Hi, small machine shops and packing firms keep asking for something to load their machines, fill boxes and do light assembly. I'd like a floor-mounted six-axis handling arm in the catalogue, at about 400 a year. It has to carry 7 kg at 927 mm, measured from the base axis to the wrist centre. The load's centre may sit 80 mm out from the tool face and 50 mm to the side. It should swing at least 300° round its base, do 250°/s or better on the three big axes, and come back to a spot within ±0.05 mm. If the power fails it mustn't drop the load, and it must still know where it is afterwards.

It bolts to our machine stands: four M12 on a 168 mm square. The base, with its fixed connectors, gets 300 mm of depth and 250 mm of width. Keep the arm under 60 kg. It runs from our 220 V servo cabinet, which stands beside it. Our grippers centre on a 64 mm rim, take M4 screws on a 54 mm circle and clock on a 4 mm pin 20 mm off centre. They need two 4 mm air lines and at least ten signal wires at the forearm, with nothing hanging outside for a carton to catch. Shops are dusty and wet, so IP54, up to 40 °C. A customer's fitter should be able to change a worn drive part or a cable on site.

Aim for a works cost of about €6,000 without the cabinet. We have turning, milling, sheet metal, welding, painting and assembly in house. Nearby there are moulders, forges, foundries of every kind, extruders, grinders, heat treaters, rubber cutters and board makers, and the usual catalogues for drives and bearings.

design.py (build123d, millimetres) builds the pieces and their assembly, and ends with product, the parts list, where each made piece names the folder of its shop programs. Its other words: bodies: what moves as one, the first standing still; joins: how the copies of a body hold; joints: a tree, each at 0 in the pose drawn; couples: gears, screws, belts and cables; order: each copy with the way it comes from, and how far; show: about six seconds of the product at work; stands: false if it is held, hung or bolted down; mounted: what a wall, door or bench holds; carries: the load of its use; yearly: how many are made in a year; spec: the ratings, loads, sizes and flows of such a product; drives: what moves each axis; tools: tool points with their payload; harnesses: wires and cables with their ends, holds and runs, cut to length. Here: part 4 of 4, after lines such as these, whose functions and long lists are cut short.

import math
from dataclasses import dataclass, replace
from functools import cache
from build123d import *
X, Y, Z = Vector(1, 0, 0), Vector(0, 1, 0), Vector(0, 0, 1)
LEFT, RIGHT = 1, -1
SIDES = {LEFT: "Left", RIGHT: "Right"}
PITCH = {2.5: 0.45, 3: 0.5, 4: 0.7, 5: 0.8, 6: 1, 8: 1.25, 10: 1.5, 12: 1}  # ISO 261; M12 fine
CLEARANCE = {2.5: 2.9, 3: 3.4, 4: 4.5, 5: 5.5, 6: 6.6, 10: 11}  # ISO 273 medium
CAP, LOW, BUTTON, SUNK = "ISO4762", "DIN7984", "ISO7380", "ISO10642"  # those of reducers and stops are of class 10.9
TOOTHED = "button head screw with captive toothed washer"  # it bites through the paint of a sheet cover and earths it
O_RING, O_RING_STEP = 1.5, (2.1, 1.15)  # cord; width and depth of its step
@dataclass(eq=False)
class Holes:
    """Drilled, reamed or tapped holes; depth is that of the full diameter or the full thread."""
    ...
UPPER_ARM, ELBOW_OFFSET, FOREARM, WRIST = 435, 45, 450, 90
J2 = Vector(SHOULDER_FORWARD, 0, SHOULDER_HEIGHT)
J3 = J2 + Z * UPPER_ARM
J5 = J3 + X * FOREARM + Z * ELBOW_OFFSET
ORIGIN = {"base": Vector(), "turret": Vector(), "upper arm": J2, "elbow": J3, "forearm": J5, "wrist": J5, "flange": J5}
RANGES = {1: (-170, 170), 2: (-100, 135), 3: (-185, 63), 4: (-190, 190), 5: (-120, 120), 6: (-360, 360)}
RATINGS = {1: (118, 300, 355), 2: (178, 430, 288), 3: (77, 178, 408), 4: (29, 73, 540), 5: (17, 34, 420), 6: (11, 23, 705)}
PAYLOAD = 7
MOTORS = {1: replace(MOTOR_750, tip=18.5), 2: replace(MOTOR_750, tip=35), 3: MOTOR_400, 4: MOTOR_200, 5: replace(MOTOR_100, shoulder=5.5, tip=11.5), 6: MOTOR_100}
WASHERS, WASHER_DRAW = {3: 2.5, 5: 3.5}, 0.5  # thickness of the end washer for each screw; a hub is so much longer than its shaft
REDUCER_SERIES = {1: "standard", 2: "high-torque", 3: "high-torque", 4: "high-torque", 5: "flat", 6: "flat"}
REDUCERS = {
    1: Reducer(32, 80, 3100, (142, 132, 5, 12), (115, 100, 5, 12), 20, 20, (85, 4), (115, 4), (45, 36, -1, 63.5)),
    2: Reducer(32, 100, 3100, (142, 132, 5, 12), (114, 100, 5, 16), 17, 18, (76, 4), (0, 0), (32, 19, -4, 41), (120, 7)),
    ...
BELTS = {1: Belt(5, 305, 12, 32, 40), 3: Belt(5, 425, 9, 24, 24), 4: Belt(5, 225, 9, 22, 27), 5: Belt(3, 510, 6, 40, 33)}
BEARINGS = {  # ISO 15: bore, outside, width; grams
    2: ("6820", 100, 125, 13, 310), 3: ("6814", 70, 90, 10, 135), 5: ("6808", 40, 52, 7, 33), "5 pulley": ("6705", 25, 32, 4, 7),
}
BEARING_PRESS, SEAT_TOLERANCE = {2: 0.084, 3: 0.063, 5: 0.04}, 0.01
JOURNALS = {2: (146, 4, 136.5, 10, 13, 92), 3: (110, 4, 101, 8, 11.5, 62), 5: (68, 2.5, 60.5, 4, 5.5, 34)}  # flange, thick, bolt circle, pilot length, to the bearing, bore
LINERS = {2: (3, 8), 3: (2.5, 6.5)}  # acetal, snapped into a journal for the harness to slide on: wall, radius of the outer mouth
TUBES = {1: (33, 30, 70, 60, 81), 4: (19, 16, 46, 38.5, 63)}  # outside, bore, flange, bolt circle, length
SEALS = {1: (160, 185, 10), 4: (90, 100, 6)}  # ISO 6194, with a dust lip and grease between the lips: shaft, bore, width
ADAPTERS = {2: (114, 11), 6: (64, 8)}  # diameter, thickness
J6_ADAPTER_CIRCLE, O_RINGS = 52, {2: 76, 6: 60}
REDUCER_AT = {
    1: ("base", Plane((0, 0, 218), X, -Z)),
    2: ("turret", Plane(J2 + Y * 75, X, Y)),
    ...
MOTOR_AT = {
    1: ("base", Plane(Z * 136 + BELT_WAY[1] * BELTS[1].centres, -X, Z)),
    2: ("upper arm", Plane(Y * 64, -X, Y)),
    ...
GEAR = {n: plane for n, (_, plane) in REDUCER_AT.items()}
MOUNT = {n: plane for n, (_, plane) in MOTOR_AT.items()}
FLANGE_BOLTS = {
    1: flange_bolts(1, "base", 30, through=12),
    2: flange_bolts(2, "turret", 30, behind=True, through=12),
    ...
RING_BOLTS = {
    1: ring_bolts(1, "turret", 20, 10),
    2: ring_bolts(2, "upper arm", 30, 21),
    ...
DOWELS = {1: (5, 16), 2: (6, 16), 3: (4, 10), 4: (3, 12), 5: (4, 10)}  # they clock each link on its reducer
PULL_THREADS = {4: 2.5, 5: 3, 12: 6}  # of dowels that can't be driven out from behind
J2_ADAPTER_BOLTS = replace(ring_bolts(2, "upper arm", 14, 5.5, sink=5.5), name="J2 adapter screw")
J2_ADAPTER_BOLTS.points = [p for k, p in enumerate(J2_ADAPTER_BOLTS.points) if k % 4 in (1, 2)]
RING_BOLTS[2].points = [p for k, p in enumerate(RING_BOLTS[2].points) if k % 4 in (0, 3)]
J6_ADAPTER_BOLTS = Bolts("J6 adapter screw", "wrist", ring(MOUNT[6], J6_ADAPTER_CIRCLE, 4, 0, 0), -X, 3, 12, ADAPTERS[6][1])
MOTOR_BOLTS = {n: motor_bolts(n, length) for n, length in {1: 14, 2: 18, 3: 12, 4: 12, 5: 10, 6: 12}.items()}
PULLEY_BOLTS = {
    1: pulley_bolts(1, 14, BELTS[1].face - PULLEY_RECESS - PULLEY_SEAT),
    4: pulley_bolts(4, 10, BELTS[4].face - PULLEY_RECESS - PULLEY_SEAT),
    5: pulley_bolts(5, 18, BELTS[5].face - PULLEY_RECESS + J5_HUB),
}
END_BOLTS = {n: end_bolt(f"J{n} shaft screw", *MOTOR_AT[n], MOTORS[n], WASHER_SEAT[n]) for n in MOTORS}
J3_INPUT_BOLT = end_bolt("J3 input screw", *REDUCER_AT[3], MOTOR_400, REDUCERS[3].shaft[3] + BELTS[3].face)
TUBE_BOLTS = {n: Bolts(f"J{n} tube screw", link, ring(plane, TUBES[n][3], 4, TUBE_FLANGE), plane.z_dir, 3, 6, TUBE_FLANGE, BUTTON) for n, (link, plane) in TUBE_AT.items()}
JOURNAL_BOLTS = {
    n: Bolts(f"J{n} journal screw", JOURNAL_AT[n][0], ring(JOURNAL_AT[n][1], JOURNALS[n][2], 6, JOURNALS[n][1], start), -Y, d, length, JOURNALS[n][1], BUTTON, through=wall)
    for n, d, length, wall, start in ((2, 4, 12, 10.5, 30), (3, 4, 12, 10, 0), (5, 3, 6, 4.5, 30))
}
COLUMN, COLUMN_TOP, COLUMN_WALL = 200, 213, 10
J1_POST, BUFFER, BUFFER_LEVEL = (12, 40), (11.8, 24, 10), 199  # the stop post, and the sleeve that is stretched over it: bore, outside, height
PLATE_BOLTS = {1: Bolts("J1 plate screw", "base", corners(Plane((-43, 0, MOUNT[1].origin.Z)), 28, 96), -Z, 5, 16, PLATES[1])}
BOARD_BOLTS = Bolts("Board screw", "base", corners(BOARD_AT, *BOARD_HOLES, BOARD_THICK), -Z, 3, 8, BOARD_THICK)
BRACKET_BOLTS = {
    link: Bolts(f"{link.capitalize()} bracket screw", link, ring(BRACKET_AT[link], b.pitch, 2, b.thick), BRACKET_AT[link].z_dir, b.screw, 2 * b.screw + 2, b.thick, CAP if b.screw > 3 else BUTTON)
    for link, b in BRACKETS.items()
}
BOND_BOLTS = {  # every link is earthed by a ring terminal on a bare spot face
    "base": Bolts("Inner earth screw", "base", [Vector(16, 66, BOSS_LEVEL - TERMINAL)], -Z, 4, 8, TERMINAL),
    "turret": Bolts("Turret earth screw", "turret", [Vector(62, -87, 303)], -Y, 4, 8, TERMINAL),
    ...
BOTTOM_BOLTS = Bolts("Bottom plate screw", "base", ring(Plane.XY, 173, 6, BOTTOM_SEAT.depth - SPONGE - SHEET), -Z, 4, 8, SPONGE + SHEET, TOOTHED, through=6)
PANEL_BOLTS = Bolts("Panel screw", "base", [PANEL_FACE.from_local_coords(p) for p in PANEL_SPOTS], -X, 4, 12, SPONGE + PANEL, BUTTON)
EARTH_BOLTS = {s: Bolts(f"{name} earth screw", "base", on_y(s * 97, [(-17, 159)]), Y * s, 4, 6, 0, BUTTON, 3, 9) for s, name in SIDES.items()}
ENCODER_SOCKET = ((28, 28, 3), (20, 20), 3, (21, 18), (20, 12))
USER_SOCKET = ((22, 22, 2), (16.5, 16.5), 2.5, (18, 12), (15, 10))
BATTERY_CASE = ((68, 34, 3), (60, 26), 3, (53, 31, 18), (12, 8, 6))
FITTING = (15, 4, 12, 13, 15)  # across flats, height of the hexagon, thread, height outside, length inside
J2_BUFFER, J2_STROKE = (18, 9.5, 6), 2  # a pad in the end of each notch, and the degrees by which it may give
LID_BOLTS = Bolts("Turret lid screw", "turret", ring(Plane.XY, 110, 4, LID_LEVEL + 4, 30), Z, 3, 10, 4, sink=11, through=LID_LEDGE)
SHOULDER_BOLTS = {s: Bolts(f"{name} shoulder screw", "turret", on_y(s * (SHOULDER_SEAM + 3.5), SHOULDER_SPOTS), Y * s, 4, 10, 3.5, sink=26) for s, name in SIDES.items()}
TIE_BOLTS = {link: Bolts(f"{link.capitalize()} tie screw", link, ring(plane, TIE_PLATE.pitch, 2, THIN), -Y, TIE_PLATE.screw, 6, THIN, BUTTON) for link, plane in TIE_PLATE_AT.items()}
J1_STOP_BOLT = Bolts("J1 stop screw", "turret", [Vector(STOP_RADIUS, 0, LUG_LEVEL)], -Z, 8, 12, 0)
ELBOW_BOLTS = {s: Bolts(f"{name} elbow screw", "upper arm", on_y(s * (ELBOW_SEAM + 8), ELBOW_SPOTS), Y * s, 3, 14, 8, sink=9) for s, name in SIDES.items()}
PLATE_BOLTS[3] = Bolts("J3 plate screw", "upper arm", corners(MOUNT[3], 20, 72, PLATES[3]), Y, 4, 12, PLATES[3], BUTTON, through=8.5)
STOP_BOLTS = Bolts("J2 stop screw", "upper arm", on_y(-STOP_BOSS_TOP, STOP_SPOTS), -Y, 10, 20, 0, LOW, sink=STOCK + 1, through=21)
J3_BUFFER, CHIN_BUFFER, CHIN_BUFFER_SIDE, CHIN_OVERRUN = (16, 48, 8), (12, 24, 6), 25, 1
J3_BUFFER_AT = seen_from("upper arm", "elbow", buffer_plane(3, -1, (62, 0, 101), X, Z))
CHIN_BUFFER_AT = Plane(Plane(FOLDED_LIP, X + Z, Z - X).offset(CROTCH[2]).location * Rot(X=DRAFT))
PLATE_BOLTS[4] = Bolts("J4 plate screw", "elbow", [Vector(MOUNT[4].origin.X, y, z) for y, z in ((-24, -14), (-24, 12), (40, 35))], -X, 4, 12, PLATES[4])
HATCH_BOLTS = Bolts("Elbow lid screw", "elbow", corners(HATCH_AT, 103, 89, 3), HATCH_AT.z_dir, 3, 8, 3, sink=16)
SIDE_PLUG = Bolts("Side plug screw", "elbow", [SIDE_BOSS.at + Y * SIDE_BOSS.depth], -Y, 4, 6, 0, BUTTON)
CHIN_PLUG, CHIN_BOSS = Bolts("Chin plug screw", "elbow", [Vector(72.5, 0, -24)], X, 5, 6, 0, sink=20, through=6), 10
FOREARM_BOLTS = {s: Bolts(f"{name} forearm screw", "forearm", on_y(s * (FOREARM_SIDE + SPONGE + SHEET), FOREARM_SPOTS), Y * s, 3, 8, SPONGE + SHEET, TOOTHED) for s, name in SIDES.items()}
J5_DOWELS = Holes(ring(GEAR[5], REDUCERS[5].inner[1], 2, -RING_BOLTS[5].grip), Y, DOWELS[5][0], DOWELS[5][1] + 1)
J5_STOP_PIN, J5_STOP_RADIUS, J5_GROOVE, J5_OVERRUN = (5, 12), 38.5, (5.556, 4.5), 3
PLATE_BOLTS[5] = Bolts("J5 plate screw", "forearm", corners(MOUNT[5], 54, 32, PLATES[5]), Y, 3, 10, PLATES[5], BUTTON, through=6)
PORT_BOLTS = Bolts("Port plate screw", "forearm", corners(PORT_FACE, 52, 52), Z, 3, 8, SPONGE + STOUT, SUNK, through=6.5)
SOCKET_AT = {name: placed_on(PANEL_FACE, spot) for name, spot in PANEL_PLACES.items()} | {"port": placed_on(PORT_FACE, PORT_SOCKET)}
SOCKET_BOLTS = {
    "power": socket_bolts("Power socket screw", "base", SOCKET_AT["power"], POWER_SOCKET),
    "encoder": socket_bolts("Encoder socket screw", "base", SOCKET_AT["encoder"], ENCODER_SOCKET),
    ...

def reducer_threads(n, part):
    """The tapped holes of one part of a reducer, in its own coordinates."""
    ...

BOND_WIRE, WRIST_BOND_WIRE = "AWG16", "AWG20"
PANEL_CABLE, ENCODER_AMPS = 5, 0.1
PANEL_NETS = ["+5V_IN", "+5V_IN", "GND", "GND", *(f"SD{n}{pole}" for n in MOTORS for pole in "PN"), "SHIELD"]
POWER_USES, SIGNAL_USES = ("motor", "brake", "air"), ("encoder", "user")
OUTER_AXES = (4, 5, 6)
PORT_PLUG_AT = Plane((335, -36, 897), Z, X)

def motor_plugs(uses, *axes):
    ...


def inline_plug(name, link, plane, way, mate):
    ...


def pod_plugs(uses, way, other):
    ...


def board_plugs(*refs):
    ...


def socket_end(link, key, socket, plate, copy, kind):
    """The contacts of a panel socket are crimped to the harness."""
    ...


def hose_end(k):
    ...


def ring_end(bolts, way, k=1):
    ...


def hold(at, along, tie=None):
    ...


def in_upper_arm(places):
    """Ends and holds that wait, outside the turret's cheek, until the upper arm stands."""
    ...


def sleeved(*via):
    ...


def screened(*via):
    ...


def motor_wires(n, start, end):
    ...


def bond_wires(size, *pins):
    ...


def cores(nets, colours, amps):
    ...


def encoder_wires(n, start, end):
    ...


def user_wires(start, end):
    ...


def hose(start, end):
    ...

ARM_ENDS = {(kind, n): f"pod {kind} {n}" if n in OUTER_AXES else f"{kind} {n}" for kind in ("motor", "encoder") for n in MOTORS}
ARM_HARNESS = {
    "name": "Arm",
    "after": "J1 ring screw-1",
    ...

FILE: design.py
ARM_SIGNAL_HARNESS = {
    "name": "Arm signal",
    "after": "J1 ring screw-1",
    "ends": {
        **socket_end("base", "user", USER_SOCKET, "Rear panel-1", "User socket-1", "M17 12"),
        **board_plugs(*MOTORS), **motor_plugs(SIGNAL_USES, 1),
        **in_upper_arm(motor_plugs(SIGNAL_USES, 2, 3) | pod_plugs(SIGNAL_USES, -1, "Forearm signal")),
    },
    "holds": {
        "user split": hold((-75, -49, 46), (1, 0, -0.8)),
        "board split": hold((58, 0, 75), Z),
        "base": hold((5.5, 14, 40), (0, -0.15, 1), "Base bracket-1"),
        "turret": hold((3, -92, 291), (0, -0.05, 1), "Tie plate-1"),
        **in_upper_arm({
            "arm": hold((48, -37, 485), (-0.5, 0, 1), "Upper arm-1"),
            "J2 split": hold((4, -35, 485), (-0.3, 0, -1), "Upper arm-1"),
            "J3 split": hold((26, -37, 585), (0.3, -0.1, 1), "Upper arm-1"),
        }),
    },
    "runs": [
        ["user", 105, (-110, -50, 102), (-94, -45, 66), "user split"],
        screened("user split", 100, (-98, -48, 52), (-108, -34, 32), (-100, -15, 23), "encoder 1"),
        screened("user split", 148, (-30, -48, 18), (6, -12, 12), "base"),
        *([f"board {n}", 65, "board split"] for n in MOTORS),
        screened("board split", 120, (54, 4, 30), (29, 11, 13), "base"),
        screened("base", 320, (5, -8, 100), (5, -6, 160), (6, -6, 222), (8, -30, 243), (6, -72, 250), "turret"),
        screened("turret", 240, (24, -100, 346), (48, -75, 390), (48, -49, 432), "arm"),
        screened("arm", 90, (24, -29, 518), "J2 split"),
        screened("J2 split", 110, (-8, -44, 430), "encoder 2"),
        screened("arm", 106, "J3 split"),
        screened("J3 split", 85, "encoder 3"),
        *(screened("J3 split", 85, name) for name in pod_plugs(SIGNAL_USES, -1, "Forearm signal")),
    ],
    "wires": [*(wire for n in MOTORS for wire in encoder_wires(n, f"board {n}", ARM_ENDS["encoder", n])), *user_wires("user", "pod user")],
}
FOREARM_HARNESS = {
    "name": "Forearm",
    "after": "Elbow bracket screw-1",
    "ends": {
        **pod_plugs(POWER_USES, 1, "Arm"), **motor_plugs(POWER_USES, *OUTER_AXES),
        **{f"air {k}": hose_end(k) | {"after": "Port plate screw-1"} for k in (3, 4)},
        "arm earth": ring_end(BOND_BOLTS["upper arm"], -Z, 2),
        "elbow earth": ring_end(BOND_BOLTS["elbow"], -Z),
        "forearm earth": ring_end(BOND_BOLTS["forearm"], -Z),
        "wrist earth": ring_end(BOND_BOLTS["wrist"], (-0.3, 0, 1)),
    },
    "holds": {
        "pod": hold((28.5, -84.5, 744), Z, "Tie plate-2"),
        "elbow": hold((49, -2.5, 867.5), X, "Elbow bracket-1"),
        "J4 split": hold((-2, -38, 868), -Z),
        "hoses": hold((368, -35.5, 866), (-1, -0.2, 0.3), "Forearm-1"),
        "forearm": hold((368, -50.5, 848), (1, -0.2, 0.35), "Forearm-1"),
        "wrist": hold((499, -56.5, 884), (1, 0, -0.5), "Wrist bracket-1"),
    },
    "runs": [
        *([name, 95 if "air" in name else 92, "pod"] for name in pod_plugs(POWER_USES, 1, "Arm")),
        ["arm earth", 72, (58, -86, 706), (40, -88, 710), "pod"],
        sleeved("pod", 248, (33, -98, 795), (37, -70, 822), (13, -36, 839), (12, -9, 863), "elbow"),
        sleeved("elbow", 150, (66, 1, 873), (72, 2, 890), (58, -14, 903), (36, -28, 900), (12, -37, 888), "J4 split"),
        ["J4 split", 80, "motor 4"],
        ["elbow", 103, (70, -14, 856), (66, -32, 835), (76, -40, 812), "elbow earth"],
        sleeved("elbow", 333, (100, -1, 867), (160, -2, 867), (280, -29, 833), "forearm"),
        ["elbow", 430, (100, 3.5, 870), (160, 3.5, 870), (225, 14, 888), (290, 26, 896), (345, 33, 872), (378, 14, 858), (386, -18, 860), "hoses"],
        ["hoses", 68, "air 3"],
        ["hoses", 60, "air 4"],
        ["forearm", 115, (384, -40, 849), (372, -18, 846), (345, -4, 856), "motor 5"],
        ["forearm", 44, "forearm earth"],
        sleeved("forearm", 194, (412, -57, 856), (452, -57, 846), (490, -57, 843), (513, -57, 864), "wrist"),
        ["wrist", 59, (483, -53, 879), (490, -43, 871), "motor 6"],
        ["wrist", 43, (484, -50, 880), (485, -40, 875), "wrist earth"],
    ],
    "wires": [
        *(wire for n in OUTER_AXES for wire in motor_wires(n, f"pod motor {n}", f"motor {n}")),
        *bond_wires(BOND_WIRE, "arm earth.1", "elbow earth.1", "forearm earth.1"),
        *bond_wires(WRIST_BOND_WIRE, "forearm earth.1", "wrist earth.1"),
    ],
    "cables": [hose(f"pod air {k}", f"air {k + 2}") for k in (1, 2)],
}
FOREARM_SIGNAL_HARNESS = {
    "name": "Forearm signal",
    "after": "Elbow bracket screw-1",
    "ends": {
        **pod_plugs(SIGNAL_USES, 1, "Arm signal"), **motor_plugs(SIGNAL_USES, *OUTER_AXES),
        "user": inline_plug("user", "forearm", PORT_PLUG_AT, -1, "Port.user"),
    },
    "holds": {
        "pod": hold((38, -82.5, 744), Z, "Tie plate-2"),
        "elbow": hold((49, -4.5, 876), (1, 0.15, 0), "Elbow bracket-1"),
        "J4 split": hold((-2, -43, 868), -Z),
        "forearm": hold((368, -51, 856), (1, -0.15, 0.5), "Forearm-1"),
        "wrist": hold((494, -56.5, 877.5), (1, 0, -0.2), "Wrist bracket-1"),
    },
    "runs": [
        *(screened(name, 95, "pod") for name in pod_plugs(SIGNAL_USES, 1, "Arm signal")),
        screened("pod", 250, (43, -96, 798), (46, -68, 830), (22, -36, 849), (19, -12, 872), "elbow"),
        screened("elbow", 140, (68, -14, 890), (48, -34, 904), (16, -43, 890), "J4 split"),
        ["J4 split", 66, "encoder 4"],
        screened("elbow", 337, (100, 2, 873), (160, 2, 868), (225, -22, 858), (290, -43, 841), (340, -50, 848), "forearm"),
        screened("forearm", 115, (385, -42, 857), (374, -24, 852), (345, -17, 858), "encoder 5"),
        ["forearm", 148, (386, -42, 858), (372, -22, 852), (335, -30, 868), (312, -36, 886), "user"],
        screened("forearm", 172, (412, -57, 870), (452, -57, 862), (488, -57, 852), (505, -57, 863), "wrist"),
        screened("wrist", 43, (483, -50, 876), "encoder 6"),
    ],
    "wires": [*(wire for n in OUTER_AXES for wire in encoder_wires(n, f"pod encoder {n}", f"encoder {n}")), *user_wires("pod user", "user")],
}
PORT_HARNESS = {
    "name": "Port",
    "after": "Port plate screw-1",
    "ends": {**socket_end("forearm", "port", USER_SOCKET, "Port plate-1", "User socket-2", "M17 12"), "user": inline_plug("user", "forearm", PORT_PLUG_AT, 1, "Forearm signal.user")},
    "runs": [["port", 95, (356, 12, 884), (370, -6, 886), (365, -28, 896), "user"]],
    "wires": user_wires("port", "user"),
}
PANEL_HARNESS = {
    "name": "Panel",
    "after": "Elbow bracket screw-1",
    "ends": {
        **socket_end("base", "encoder", ENCODER_SOCKET, "Rear panel-1", "Encoder socket-1", "M23 17"),
        "battery": {"on": "Battery case-1", "by": "lead", "at": SOCKET_AT["battery"].offset(-BATTERY_CASE[4][2]).origin, "out": X, "row": Y},
        **board_plugs(7, 8),
    },
    "holds": {"panel split": hold((-80, 48, 112), X), "bracket": hold((0, 25, 95), (0.6, 0, -1), "Base bracket-1")},
    "runs": [
        ["encoder", 55, "panel split"],
        ["battery", 95, (-115, 25, 135), "panel split"],
        ["panel split", 95, (-30, 44, 116), "bracket"],
        ["bracket", 125, (45, 14, 76), "board 7"],
        ["bracket", 115, (45, 27, 80), "board 8"],
    ],
    "wires": [["BAT", "battery.1", "board 8.1", "AWG24 red", 0.001], ["GND", "battery.2", "board 8.2", "AWG24 black", 0.001]],
    "cables": [{
        "kind": "16x0.08 screened cable, twisted pairs", "d": PANEL_CABLE, "from": "encoder", "to": "board 7",
        "cores": cores(PANEL_NETS, ["red", "red", "black", "black", *["blue", "white"] * len(MOTORS), "grey"], dict.fromkeys(("+5V_IN", "GND"), len(MOTORS) * ENCODER_AMPS / 2)),
    }],
}
HARNESSES = [ARM_HARNESS, ARM_SIGNAL_HARNESS, FOREARM_HARNESS, FOREARM_SIGNAL_HARNESS, PORT_HARNESS, PANEL_HARNESS]


# ---------------------------------------------------------------- product

BLUE, BLACK = "#2f74c8 paint", "blackened steel"
CAST, BAR, ALLOY_SHEET, STEEL_SHEET = "aluminium A356", "aluminium 6061-T6", "aluminium 5052-H32", "steel DC01"
PLATE_STEEL, C45, STAINLESS, RUBBER = "mild steel S235", "steel C45", "stainless steel 304", "rubber NBR"
ACETAL, FILM, FOAM = "acetal (POM)", "PET", "foam"
LINKS = list(ORIGIN)
AXES = {1: (Vector(0, 0, COLUMN_TOP), Z), 2: (J2, Y), 3: (J3, Y), 4: (J3 + GEAR[4].origin, X), 5: (J5, Y), 6: (J5 + GEAR[6].origin, X)}
RING_IS_OUTPUT = (1, 2, 3, 6)  # at J4 and J5 the circular spline stands still


def copies(*sets):
    return [f"{bolts.name}-{k + 1}" for bolts in sets for k in range(len(bolts.points))]


def named(n, *parts):
    return [f"J{n} {part}-1" for part in parts]


def motor_parts(n):
    return named(n, "motor stator", "motor brake", "motor encoder", "motor rotor")


def reducer_parts(n):
    return named(n, "flexspline", "circular spline", "wave generator")


def driven_pulley(n):
    return f"J{n} bolted pulley-1" if n in PULLEY_BOLTS else f"J{n} keyed pulley-2"


def thread_list(sets, male=False):
    return [{"male": male, "d": h.d, "pitch": PITCH[h.d], "from": p, "to": p - h.out * h.depth} for h in sets for p in h.points]


def shaft_thread(motor, tip):
    return Holes([Z * tip], Z, motor.end_screw, 3 * motor.end_screw)


def made(material, finish, *names):
    return {name: {"folder": name.lower().replace(" ", "_"), "material": material, "finish": finish} for name in names}


FIXED_BOLTS = [
    *(bolts for kind in (FLANGE_BOLTS, RING_BOLTS, MOTOR_BOLTS, PLATE_BOLTS, TUBE_BOLTS, JOURNAL_BOLTS, BRACKET_BOLTS, TIE_BOLTS) for bolts in kind.values()),
    *(bolts for kind in (EARTH_BOLTS, BOND_BOLTS, SOCKET_BOLTS, SHOULDER_BOLTS, ELBOW_BOLTS, FOREARM_BOLTS) for bolts in kind.values()),
    J2_ADAPTER_BOLTS, J6_ADAPTER_BOLTS, BOARD_BOLTS, BOTTOM_BOLTS, PANEL_BOLTS, LID_BOLTS, J1_STOP_BOLT, STOP_BOLTS, SIDE_PLUG, CHIN_PLUG, HATCH_BOLTS, PORT_BOLTS,
]


def all_pieces():
    pieces = {
        **made(CAST, BLUE, "Base", "Turret", "Upper arm", "Elbow housing", "Forearm", "Wrist housing", "Elbow lid", "Turret lid"),
        **made(CAST, BLUE, *(f"{side} {place} cover" for side in SIDES.values() for place in ("shoulder", "elbow"))),
        **made(ALLOY_SHEET, BLUE, "Forearm cover", "Port plate"),
        **made(PLATE_STEEL, BLUE, "Rear panel"),
        **made(STEEL_SHEET, BLUE, "Bottom plate"),
        **made(STAINLESS, "stainless steel", *(f"J{n} journal shim" for n in JOURNALS)),
        **made(STEEL_SHEET, "zinc steel", "Base bracket", "Elbow bracket", "Wrist bracket", "Tie plate"),
        **made(PLATE_STEEL, "zinc steel", *(f"J{n} motor plate" for n in BELTS)),
        **made(BAR, "aluminium", *(f"J{n} keyed pulley" for n in BELTS), *(f"J{n} bolted pulley" for n in PULLEY_BOLTS), *(f"J{n} motor adapter" for n in ADAPTERS)),
        **made(C45, BLACK, "Tool flange", "J1 seal ring", *(f"J{n} journal" for n in JOURNALS)),
        **made(ACETAL, "white plastic", *(f"J{n} cable tube" for n in TUBES), *(f"J{n} journal liner" for n in LINERS)),
        **made(FILM, "white plastic", "Cover liner"),
        **made(RUBBER, "#24589a rubber", *(f"{place} gasket" for place in ("Turret", "Shoulder", "Elbow", "Hatch"))),
        **made(FOAM, "#24589a rubber", *(f"{place} gasket" for place in ("Bottom", "Panel", "Forearm", "Port"))),
        **made("FR4", "green plastic", "Encoder board"),
        "J1 buffer": {"bought": "polyurethane buffer sleeve {} x {} x {}, 95 Shore A".format(*BUFFER), "finish": "black rubber", "material": "TPE"},
        **{name: {"bought": "polyurethane buffer pad {} x {} x {}, 95 Shore A".format(*size), "finish": "#24589a rubber", "material": "TPU"} for name, size in {"J2 buffer": J2_BUFFER, "J3 buffer": J3_BUFFER, "J3 chin buffer": CHIN_BUFFER}.items()},
        **{f"J{n} dowel": {"bought": "ISO2338 {}x{}".format(*DOWELS[n])} for n in (1, 2, 3, 4)},
        **{
            name: {"bought": f"hardened pull dowel {d} m6 x {length}, tapped M{PULL_THREADS[d]}", "finish": "steel", "material": "bearing steel 100Cr6"}
            for name, (d, length) in {"J1 stop post": J1_POST, "J5 dowel": DOWELS[5], "J5 stop pin": J5_STOP_PIN}.items()
        },
        "J5 diamond pin": {"bought": "hardened diamond locating pin {} m6 x {}, head f7, tapped M{}".format(*DOWELS[5], PULL_THREADS[J5_DOWELS.d]), "finish": "steel", "material": "bearing steel 100Cr6"},
        "Power socket": {"bought": "heavy-duty modular panel socket size 10B, 37 poles + PE: 8 of 400 V 16 A, 12 of 250 V 10 A, 17 of 160 V 10 A", "finish": "grey paint", "grams": 190},
        "Encoder socket": {"bought": "M23 flange socket, 17 poles, 50 V 7 A", "finish": "nickel", "grams": 55},
        "User socket": {"bought": "square-flange socket, 12 poles, 50 V 3 A, with dust cap", "finish": "black plastic", "grams": 18},
        "Battery case": {"bought": "panel battery case with lid and two ER14505 lithium cells, 3.6 V", "finish": "black plastic", "grams": 65},
        "Air fitting": {"bought": "push-in bulkhead union for 4 mm hose, M12x1", "finish": "chrome", "grams": 17, "threads": thread_list([Holes([Vector()], Z, FITTING[2], 5)], male=True)},
    }
    for n, unit in REDUCERS.items():
        motor = MOTORS[n]
        servo = f"J{n} AC servo motor 220 V {motor.watts} W, frame {motor.frame}, keyed shaft {motor.tip:g} long, with 24 V brake and multi-turn absolute encoder"
        for part, share, finish in (("stator", 0.55, "black paint"), ("brake", 0.22, "dark grey paint"), ("encoder", 0.03, "black plastic"), ("rotor", 0.2, "steel")):
            pieces[f"J{n} motor {part}"] = {"bought": servo, "finish": finish, "grams": round(share * motor.grams)}
        pieces[f"J{n} motor rotor"]["threads"] = thread_list([shaft_thread(motor, motor.tip)])
        pieces[f"J{n} shaft washer"] = {"bought": f"countersunk end washer {CLEARANCE[motor.end_screw]} x {motor.washer} x {WASHERS[motor.end_screw]}", "finish": "zinc steel", "material": "mild steel S235"}
        reducer = f"J{n} strain wave reducer unit size {unit.size}, {REDUCER_SERIES[n]} series, {unit.ratio}:1, sealed, with crossed-roller bearing"
        for part, kind, share in (("flexspline", "case", 0.45), ("circular spline", "ring", 0.37), ("wave generator", "input", 0.18)):
            finish = BLACK if n == 6 and kind != "input" else "steel"
            pieces[f"J{n} {part}"] = {"bought": reducer, "finish": finish, "grams": round(share * unit.grams), "threads": thread_list(reducer_threads(n, kind))}
    pieces["J3 wave generator"]["threads"] = thread_list([shaft_thread(MOTORS[3], REDUCERS[3].shaft[3] + MOTORS[3].tip - MOTORS[3].shoulder)])
    for n, belt in BELTS.items():
        pieces[f"J{n} belt"] = {"bought": f"timing belt HTD {belt.length}-{belt.pitch}M-{belt.width}", "finish": "black rubber", "material": "rubber CR"}
    for n, (number, hole, outside, width, grams) in BEARINGS.items():
        for race in ("inner", "outer"):
            pieces[f"J{n} bearing {race} ring"] = {"bought": f"sealed ball bearing {number}-2RS {'C4' if n in BEARING_PRESS else 'C3'}, {hole} x {outside} x {width}", "finish": "steel", "grams": grams / 2}
    for n, size in SEALS.items():
        pieces[f"J{n} lip seal"] = {"bought": "rotary shaft lip seal {} x {} x {}, form AS with dust lip, greased".format(*size), "finish": "black rubber", "material": "rubber NBR"}
    for n, d in O_RINGS.items():
        pieces[f"J{n} O-ring"] = {"bought": f"ORING {d}x{O_RING}"}
    for bolts in (*FIXED_BOLTS, *PULLEY_BOLTS.values(), *END_BOLTS.values(), J3_INPUT_BOLT):
        pieces[bolts.name] = {"bought": f"{bolts.head} M{bolts.d}x{bolts.length:g}", "finish": BLACK if bolts is RING_BOLTS[6] else "zinc steel"}
        if bolts.head in (LOW, TOOTHED):
            pieces[bolts.name] |= {"material": "bolt steel 23MnB4", "threads": thread_list([Holes([Vector()], Z, bolts.d, bolts.length)], male=True)}
    return pieces


def all_bodies():
    bodies = {
        "base": ["Base-1"],
        "turret": ["Turret-1", "J1 seal ring-1", "Turret lid-1", "Turret gasket-1", "Tie plate-1", "Left shoulder cover-1", "Right shoulder cover-1", "Shoulder gasket-1", "Shoulder gasket-2", "J1 dowel-1", "J2 buffer-1", "J2 buffer-2"],
        "upper arm": ["Upper arm-1", "Tie plate-2", "Left elbow cover-1", "Right elbow cover-1", "Elbow gasket-1", "Elbow gasket-2", "J2 dowel-1", "J2 dowel-2", "J3 buffer-1"],
        "elbow": ["Elbow housing-1", "Elbow lid-1", "Hatch gasket-1", "Elbow bracket-1", "J4 lip seal-1", "J3 dowel-1", "J4 dowel-1", "J3 chin buffer-1"],
        "forearm": ["Forearm-1", "Cover liner-1", "Port plate-1", "Port gasket-1", "User socket-2", "Air fitting-3", "Air fitting-4", *(f"{name}-{k}" for name in ("Forearm cover", "Forearm gasket") for k in (1, 2))],
        "wrist": ["Wrist housing-1", "Wrist bracket-1"],
        "flange": ["Tool flange-1"],
    }
    for bolts in FIXED_BOLTS:
        bodies[bolts.link] += copies(bolts)
    for n in REDUCERS:
        before, after, (*fixed, rotor) = LINKS[n - 1], LINKS[n], motor_parts(n)
        bodies[after if n in RING_IS_OUTPUT else before] += named(n, "circular spline")
        bodies[before if n in RING_IS_OUTPUT else after] += named(n, "flexspline")
        bodies[MOTOR_AT[n][0]] += fixed + (named(n, "motor plate", "belt") if n in BELTS else named(n, "motor adapter", "O-ring"))
        bodies[f"J{n} input"] = named(n, "wave generator")
        if n in BELTS:
            bodies[f"J{n} rotor"] = [rotor, *named(n, "keyed pulley", "shaft washer", "shaft screw")]
            bodies[f"J{n} input"] += [driven_pulley(n), *(copies(PULLEY_BOLTS[n]) if n in PULLEY_BOLTS else ["J3 shaft washer-2", *copies(J3_INPUT_BOLT)])]
        else:
            bodies[f"J{n} input"] += [rotor, *named(n, "shaft washer", "shaft screw")]
        if n in JOURNALS:
            bodies[before] += named(n, "journal", "journal shim", "bearing inner ring")
            bodies[after] += named(n, "bearing outer ring")
        if n in LINERS:
            bodies[before] += named(n, "journal liner")
        if n in TUBES:
            bodies[after] += named(n, "cable tube")
    bodies["forearm"] += named(5, "dowel", "diamond pin", "stop pin", "pulley bearing outer ring")
    bodies["J5 input"] += named(5, "pulley bearing inner ring")
    return bodies


def all_joints():
    joints = [{"name": f"J{n}", "type": "hinge", "on": LINKS[n - 1], "moves": LINKS[n], "at": at, "axis": axis, "range": RANGES[n]} for n, (at, axis) in AXES.items()]
    for n, (link, plane) in MOTOR_AT.items():
        gear = ORIGIN[REDUCER_AT[n][0]] + GEAR[n].origin
        joints.append({"name": f"J{n} input", "type": "hinge", "on": link, "moves": f"J{n} input", "at": gear, "axis": AXES[n][1]})
        if n in BELTS:
            joints.append({"name": f"J{n} rotor", "type": "hinge", "on": link, "moves": f"J{n} rotor", "at": ORIGIN[link] + plane.origin, "axis": AXES[n][1]})
    return joints


def all_couples():
    couples = []
    for n, unit in REDUCERS.items():
        # against its flexspline the input makes one turn more than against its circular spline
        ratio = unit.ratio + (MOTOR_AT[n][0] == LINKS[n - 1]) if n in RING_IS_OUTPUT else -unit.ratio
        couples.append({"follows": f"J{n} input", "drive": f"J{n}", "ratio": ratio, "between": named(n, "wave generator", "circular spline" if n in RING_IS_OUTPUT else "flexspline"), "unit": True})
        if n in BELTS:
            couples.append({"follows": f"J{n} rotor", "drive": f"J{n} input", "between": [f"J{n} keyed pulley-1", driven_pulley(n)], "belt": f"J{n} belt-1"})
    return couples


def put(names, way, travel):
    return {"put": [names] if isinstance(names, str) else names, "from": way, "travel": travel}


def fasten(*sets):
    return [put(copies(bolts), bolts.out, bolts.length + 5) for bolts in sets]


def geared_motor(n):
    """A direct drive, joined on the bench."""
    out, bolts = -MOUNT[n].z_dir, J2_ADAPTER_BOLTS if n == 2 else J6_ADAPTER_BOLTS
    steps = [{"put": reducer_parts(n)}, put(f"J{n} O-ring-1", out, 20), put(f"J{n} motor adapter-1", out, 30), *fasten(bolts), put(motor_parts(n), out, 40), *fasten(MOTOR_BOLTS[n])]
    steps += [put(f"J{n} shaft washer-1", -out, 30), *fasten(END_BOLTS[n])]
    if n == 2:
        steps.insert(3, put(["J2 dowel-1", "J2 dowel-2"], out, 20))
    return {"group": f"J{n} drive", "steps": steps}


def belt_drive(n, path, belt_path=None):
    """The driven pulley; then the motor with its plate and pulley, and the endless belt."""
    out = MOUNT[n].z_dir
    bench = [{"put": motor_parts(n)}, put(f"J{n} motor plate-1", out, 40), *fasten(MOTOR_BOLTS[n]), put(f"J{n} keyed pulley-1", out, 30), put(f"J{n} shaft washer-1", out, 10), *fasten(END_BOLTS[n])]
    if n == 5:
        bearing = put(named(n, "pulley bearing outer ring", "pulley bearing inner ring"), -out, 20)
        driven = [{"group": "J5 pulley", "steps": [{"put": [driven_pulley(n)]}, bearing]}, put("@J5 pulley", out, 40), *fasten(PULLEY_BOLTS[n])]
    elif n in PULLEY_BOLTS:
        driven = [put(driven_pulley(n), PULLEY_BOLTS[n].out, 170), *fasten(PULLEY_BOLTS[n])]
    else:
        driven = [put(driven_pulley(n), out, 30), put(f"J{n} shaft washer-2", out, 10), *fasten(J3_INPUT_BOLT)]
    motor = [{"group": f"J{n} motor", "steps": bench}, {"put": [f"@J{n} motor"], "path": path}]
    if belt_path:  # the motor's pulley faces a wall: the belt is hung on first, and that pulley goes into its slack loop from the side
        return [*driven, {"put": [f"J{n} belt-1"], "path": belt_path}, *motor, *fasten(PLATE_BOLTS[n])]
    return [*driven, *motor, put(f"J{n} belt-1", out, 30), *fasten(PLATE_BOLTS[n])]


def support(n):
    """The bearing goes in chilled."""
    steps = [put(named(n, "bearing outer ring", "bearing inner ring"), -Y, 60), put(f"J{n} journal shim-1", -Y, 30), put(f"J{n} journal-1", -Y, 50), *fasten(JOURNAL_BOLTS[n])]
    return [*steps, put(f"J{n} journal liner-1", -Y, 50)] if n in LINERS else steps


def close(gasket, cover, bolts, travel=60):
    return [put(gasket, bolts.out, travel), put(cover, bolts.out, travel), *fasten(bolts)]


def panel(name, plate, sockets, fittings, out, *more):
    steps = [step for copy, key in sockets.items() for step in (put(copy, out, 30), *fasten(SOCKET_BOLTS[key]))]
    return {"group": name, "steps": [{"put": [plate]}, *(put(fitting, out, 30) for fitting in fittings), *steps, *fasten(*more)]}


WRIST_STEPS = [
    {"put": ["Wrist housing-1"]},
    geared_motor(6), put("@J6 drive", X, 120), *fasten(FLANGE_BOLTS[6]),
    put("Tool flange-1", X, 20), *fasten(RING_BOLTS[6]),
    put(reducer_parts(5), Y, 30), *fasten(FLANGE_BOLTS[5]),
]
FOREARM_STEPS = [
    {"put": ["Forearm-1"]},
    {"group": "wrist unit", "steps": WRIST_STEPS}, put("@wrist unit", X, 110), put("J5 dowel-1", Y, 30), put("J5 diamond pin-1", Y, 30), *fasten(RING_BOLTS[5]),
    put("J5 stop pin-1", -Y, 30), put("Wrist bracket-1", -Y, 40), *fasten(BRACKET_BOLTS["wrist"]), *support(5), *fasten(BOND_BOLTS["wrist"], BOND_BOLTS["forearm"]),
    *belt_drive(5, [Y * 120]),
    {"group": "J4 reducer", "steps": [{"put": reducer_parts(4)}, put("J4 cable tube-1", X, 80), *fasten(TUBE_BOLTS[4])]}, put("@J4 reducer", -X, 40), *fasten(FLANGE_BOLTS[4]),
]
ORDER = [
    {"put": ["Base-1"]},
    put(reducer_parts(1), Z, 80), *fasten(FLANGE_BOLTS[1]), *belt_drive(1, [Z * -18, X * 60, Z * -150], [Z * -20, X * -180]),
    put("J1 cable tube-1", Z, 100), *fasten(TUBE_BOLTS[1]), put("J1 lip seal-1", Z, 40), put("J1 stop post-1", Z, 50), put("J1 buffer-1", Z, 40),

    {"put": ["Encoder board-1"], "path": [Z * -60, X * -15, Z * -100]}, *fasten(BOARD_BOLTS), put("Base bracket-1", -Z, 160), *fasten(BRACKET_BOLTS["base"], BOND_BOLTS["base"], *EARTH_BOLTS.values()),
    {"group": "turret unit", "steps": [
        {"put": ["Turret-1"]}, put("J1 seal ring-1", -Z, 30), *fasten(J1_STOP_BOLT), put("J1 dowel-1", -Z, 30), put(["J2 buffer-1", "J2 buffer-2"], Y, 30), put("Tie plate-1", -Y, 30), *fasten(TIE_BOLTS["turret"], BOND_BOLTS["turret"]),
    ]},
    put("@turret unit", Z, 40), *fasten(RING_BOLTS[1]),
    *close("Turret gasket-1", "Turret lid-1", LID_BOLTS, 230),  # once the harnesses are round the corner under it
    put("Upper arm-1", Z, 190), geared_motor(2), put("@J2 drive", Y, 170), *fasten(FLANGE_BOLTS[2], RING_BOLTS[2]), *support(2), *fasten(STOP_BOLTS),
    put("J3 buffer-1", -J3_BUFFER_AT.z_dir, 60),
    {"group": "elbow unit", "steps": [{"put": ["Elbow housing-1"]}, put("J3 dowel-1", Y, 20), put("J4 dowel-1", X, 30), *fasten(SIDE_PLUG, CHIN_PLUG), put("J3 chin buffer-1", -CHIN_BUFFER_AT.z_dir, 30)]},
    put("@elbow unit", Z, 150), put(reducer_parts(3), Y, 60), *fasten(FLANGE_BOLTS[3], RING_BOLTS[3]), *support(3), *belt_drive(3, [Y * 150]),
    put("Tie plate-2", -Y, 40), *fasten(TIE_BOLTS["upper arm"], BOND_BOLTS["upper arm"]),
    put("J4 lip seal-1", X, 20), {"group": "forearm unit", "steps": FOREARM_STEPS}, put("@forearm unit", X, 70), put(copies(RING_BOLTS[4]), -X, 160),
    *belt_drive(4, [Vector(-1, -2, 10), Vector(-14, 0, 3), Vector(-3, -6, 9), X * -140], [X * -40, Vector(0, -5, 8), X * -110]),
    {"put": ["Elbow bracket-1"], "path": [X * -50, Y * 10, X * -90]}, *fasten(BOND_BOLTS["elbow"], BRACKET_BOLTS["elbow"]),
    panel("ports", "Port plate-1", {"User socket-2": "port"}, ["Air fitting-3", "Air fitting-4"], Z), *close("Port gasket-1", "@ports", PORT_BOLTS),
    panel("panel", "Rear panel-1", {"Power socket-1": "power", "Encoder socket-1": "encoder", "User socket-1": "user", "Battery case-1": "battery"}, ["Air fitting-1", "Air fitting-2"], -X, SOCKET_BOLTS["bond"]),
    *close("Panel gasket-1", "@panel", PANEL_BOLTS), *fasten(SOCKET_BOLTS["earth"]),
    *close("Bottom gasket-1", "Bottom plate-1", BOTTOM_BOLTS), *close("Hatch gasket-1", "Elbow lid-1", HATCH_BOLTS, 80),
    *(step for k, (s, side) in enumerate(SIDES.items(), 1) for step in (
        *close(f"Shoulder gasket-{k}", f"{side} shoulder cover-1", SHOULDER_BOLTS[s]),
        *close(f"Elbow gasket-{k}", f"{side} elbow cover-1", ELBOW_BOLTS[s]),
    )),
    {"group": "lined cover", "steps": [{"put": ["Forearm cover-2"]}, put("Cover liner-1", Y, 10)]},
    *close("Forearm gasket-1", "Forearm cover-1", FOREARM_BOLTS[LEFT]), *close("Forearm gasket-2", "@lined cover", FOREARM_BOLTS[RIGHT]),
]

PRESSED = [
    ("J1 seal ring-1", "Turret-1"), ("J1 lip seal-1", "Base-1"), ("J4 lip seal-1", "Elbow housing-1"), ("J1 stop post-1", "Base-1"), ("J1 buffer-1", "J1 stop post-1"), ("J5 stop pin-1", "Forearm-1"),
    *((f"J{n} dowel-1", seat) for n, seat in {1: "Turret-1", 3: "Elbow housing-1", 4: "Elbow housing-1"}.items()),
    *((f"J2 dowel-{k}", "J2 motor adapter-1") for k in (1, 2)), *((pin, "Forearm-1") for pin in named(5, "dowel", "diamond pin")),
    *((f"J{n} bearing outer ring-1", housing) for n, housing in {2: "Upper arm-1", 3: "Elbow housing-1", 5: "Wrist housing-1"}.items()),
    named(5, "pulley bearing inner ring", "bolted pulley"),
]
GLUED = [("J2 buffer-1", "Turret-1"), ("J2 buffer-2", "Turret-1"), ("J3 buffer-1", "Upper arm-1"), ("J3 chin buffer-1", "Elbow housing-1"), ("Cover liner-1", "Forearm cover-2")]

product = {
    "name": "Six-axis handling arm, 7 kg, 927 mm",
    "yearly": 400,
    "pieces": all_pieces(),
    "bodies": all_bodies(),
    "joins": [*([*pair, "press"] for pair in PRESSED), *([*pair, "glue"] for pair in GLUED), *([*named(n, "journal liner", "journal"), "snap"] for n in LINERS)],
    "joints": all_joints(),
    "couples": all_couples(),
    "drives": [{"joint": f"J{n}", "by": named(n, "motor stator", "motor rotor"), "rated": rated, "peak": peak, "speed": speed, "brake": True} for n, (rated, peak, speed) in RATINGS.items()],
    "tools": [{"on": "Tool flange-1", "at": J5 + X * WRIST, "payload_kg": PAYLOAD}],
    "carries": [{"on": ["Tool flange-1"], "newtons": 10 * PAYLOAD}],
    "harnesses": HARNESSES,
    "order": ORDER,
    "show": [
        {"move": {"J1": -80, "J2": 35, "J3": 5, "J5": 50}, "seconds": 1.2},
        {"move": {"J2": 55, "J3": 10, "J5": 25}, "seconds": 0.6},
        {"move": {"J1": 0, "J2": -25, "J3": -20, "J4": 90, "J5": -60, "J6": 180}, "seconds": 1.4},
        {"move": {"J1": 95, "J2": 60, "J3": -25, "J4": 0, "J5": 55, "J6": 360}, "seconds": 1.4},
        {"move": {"J1": 0, "J2": 0, "J3": 0, "J5": 0, "J6": 0}, "seconds": 1.4},
    ],
    "stands": False,
    "mounted": ["Base-1"],
    "spec": {"grams": 51000, "volts": 220, "ip": 54},
}
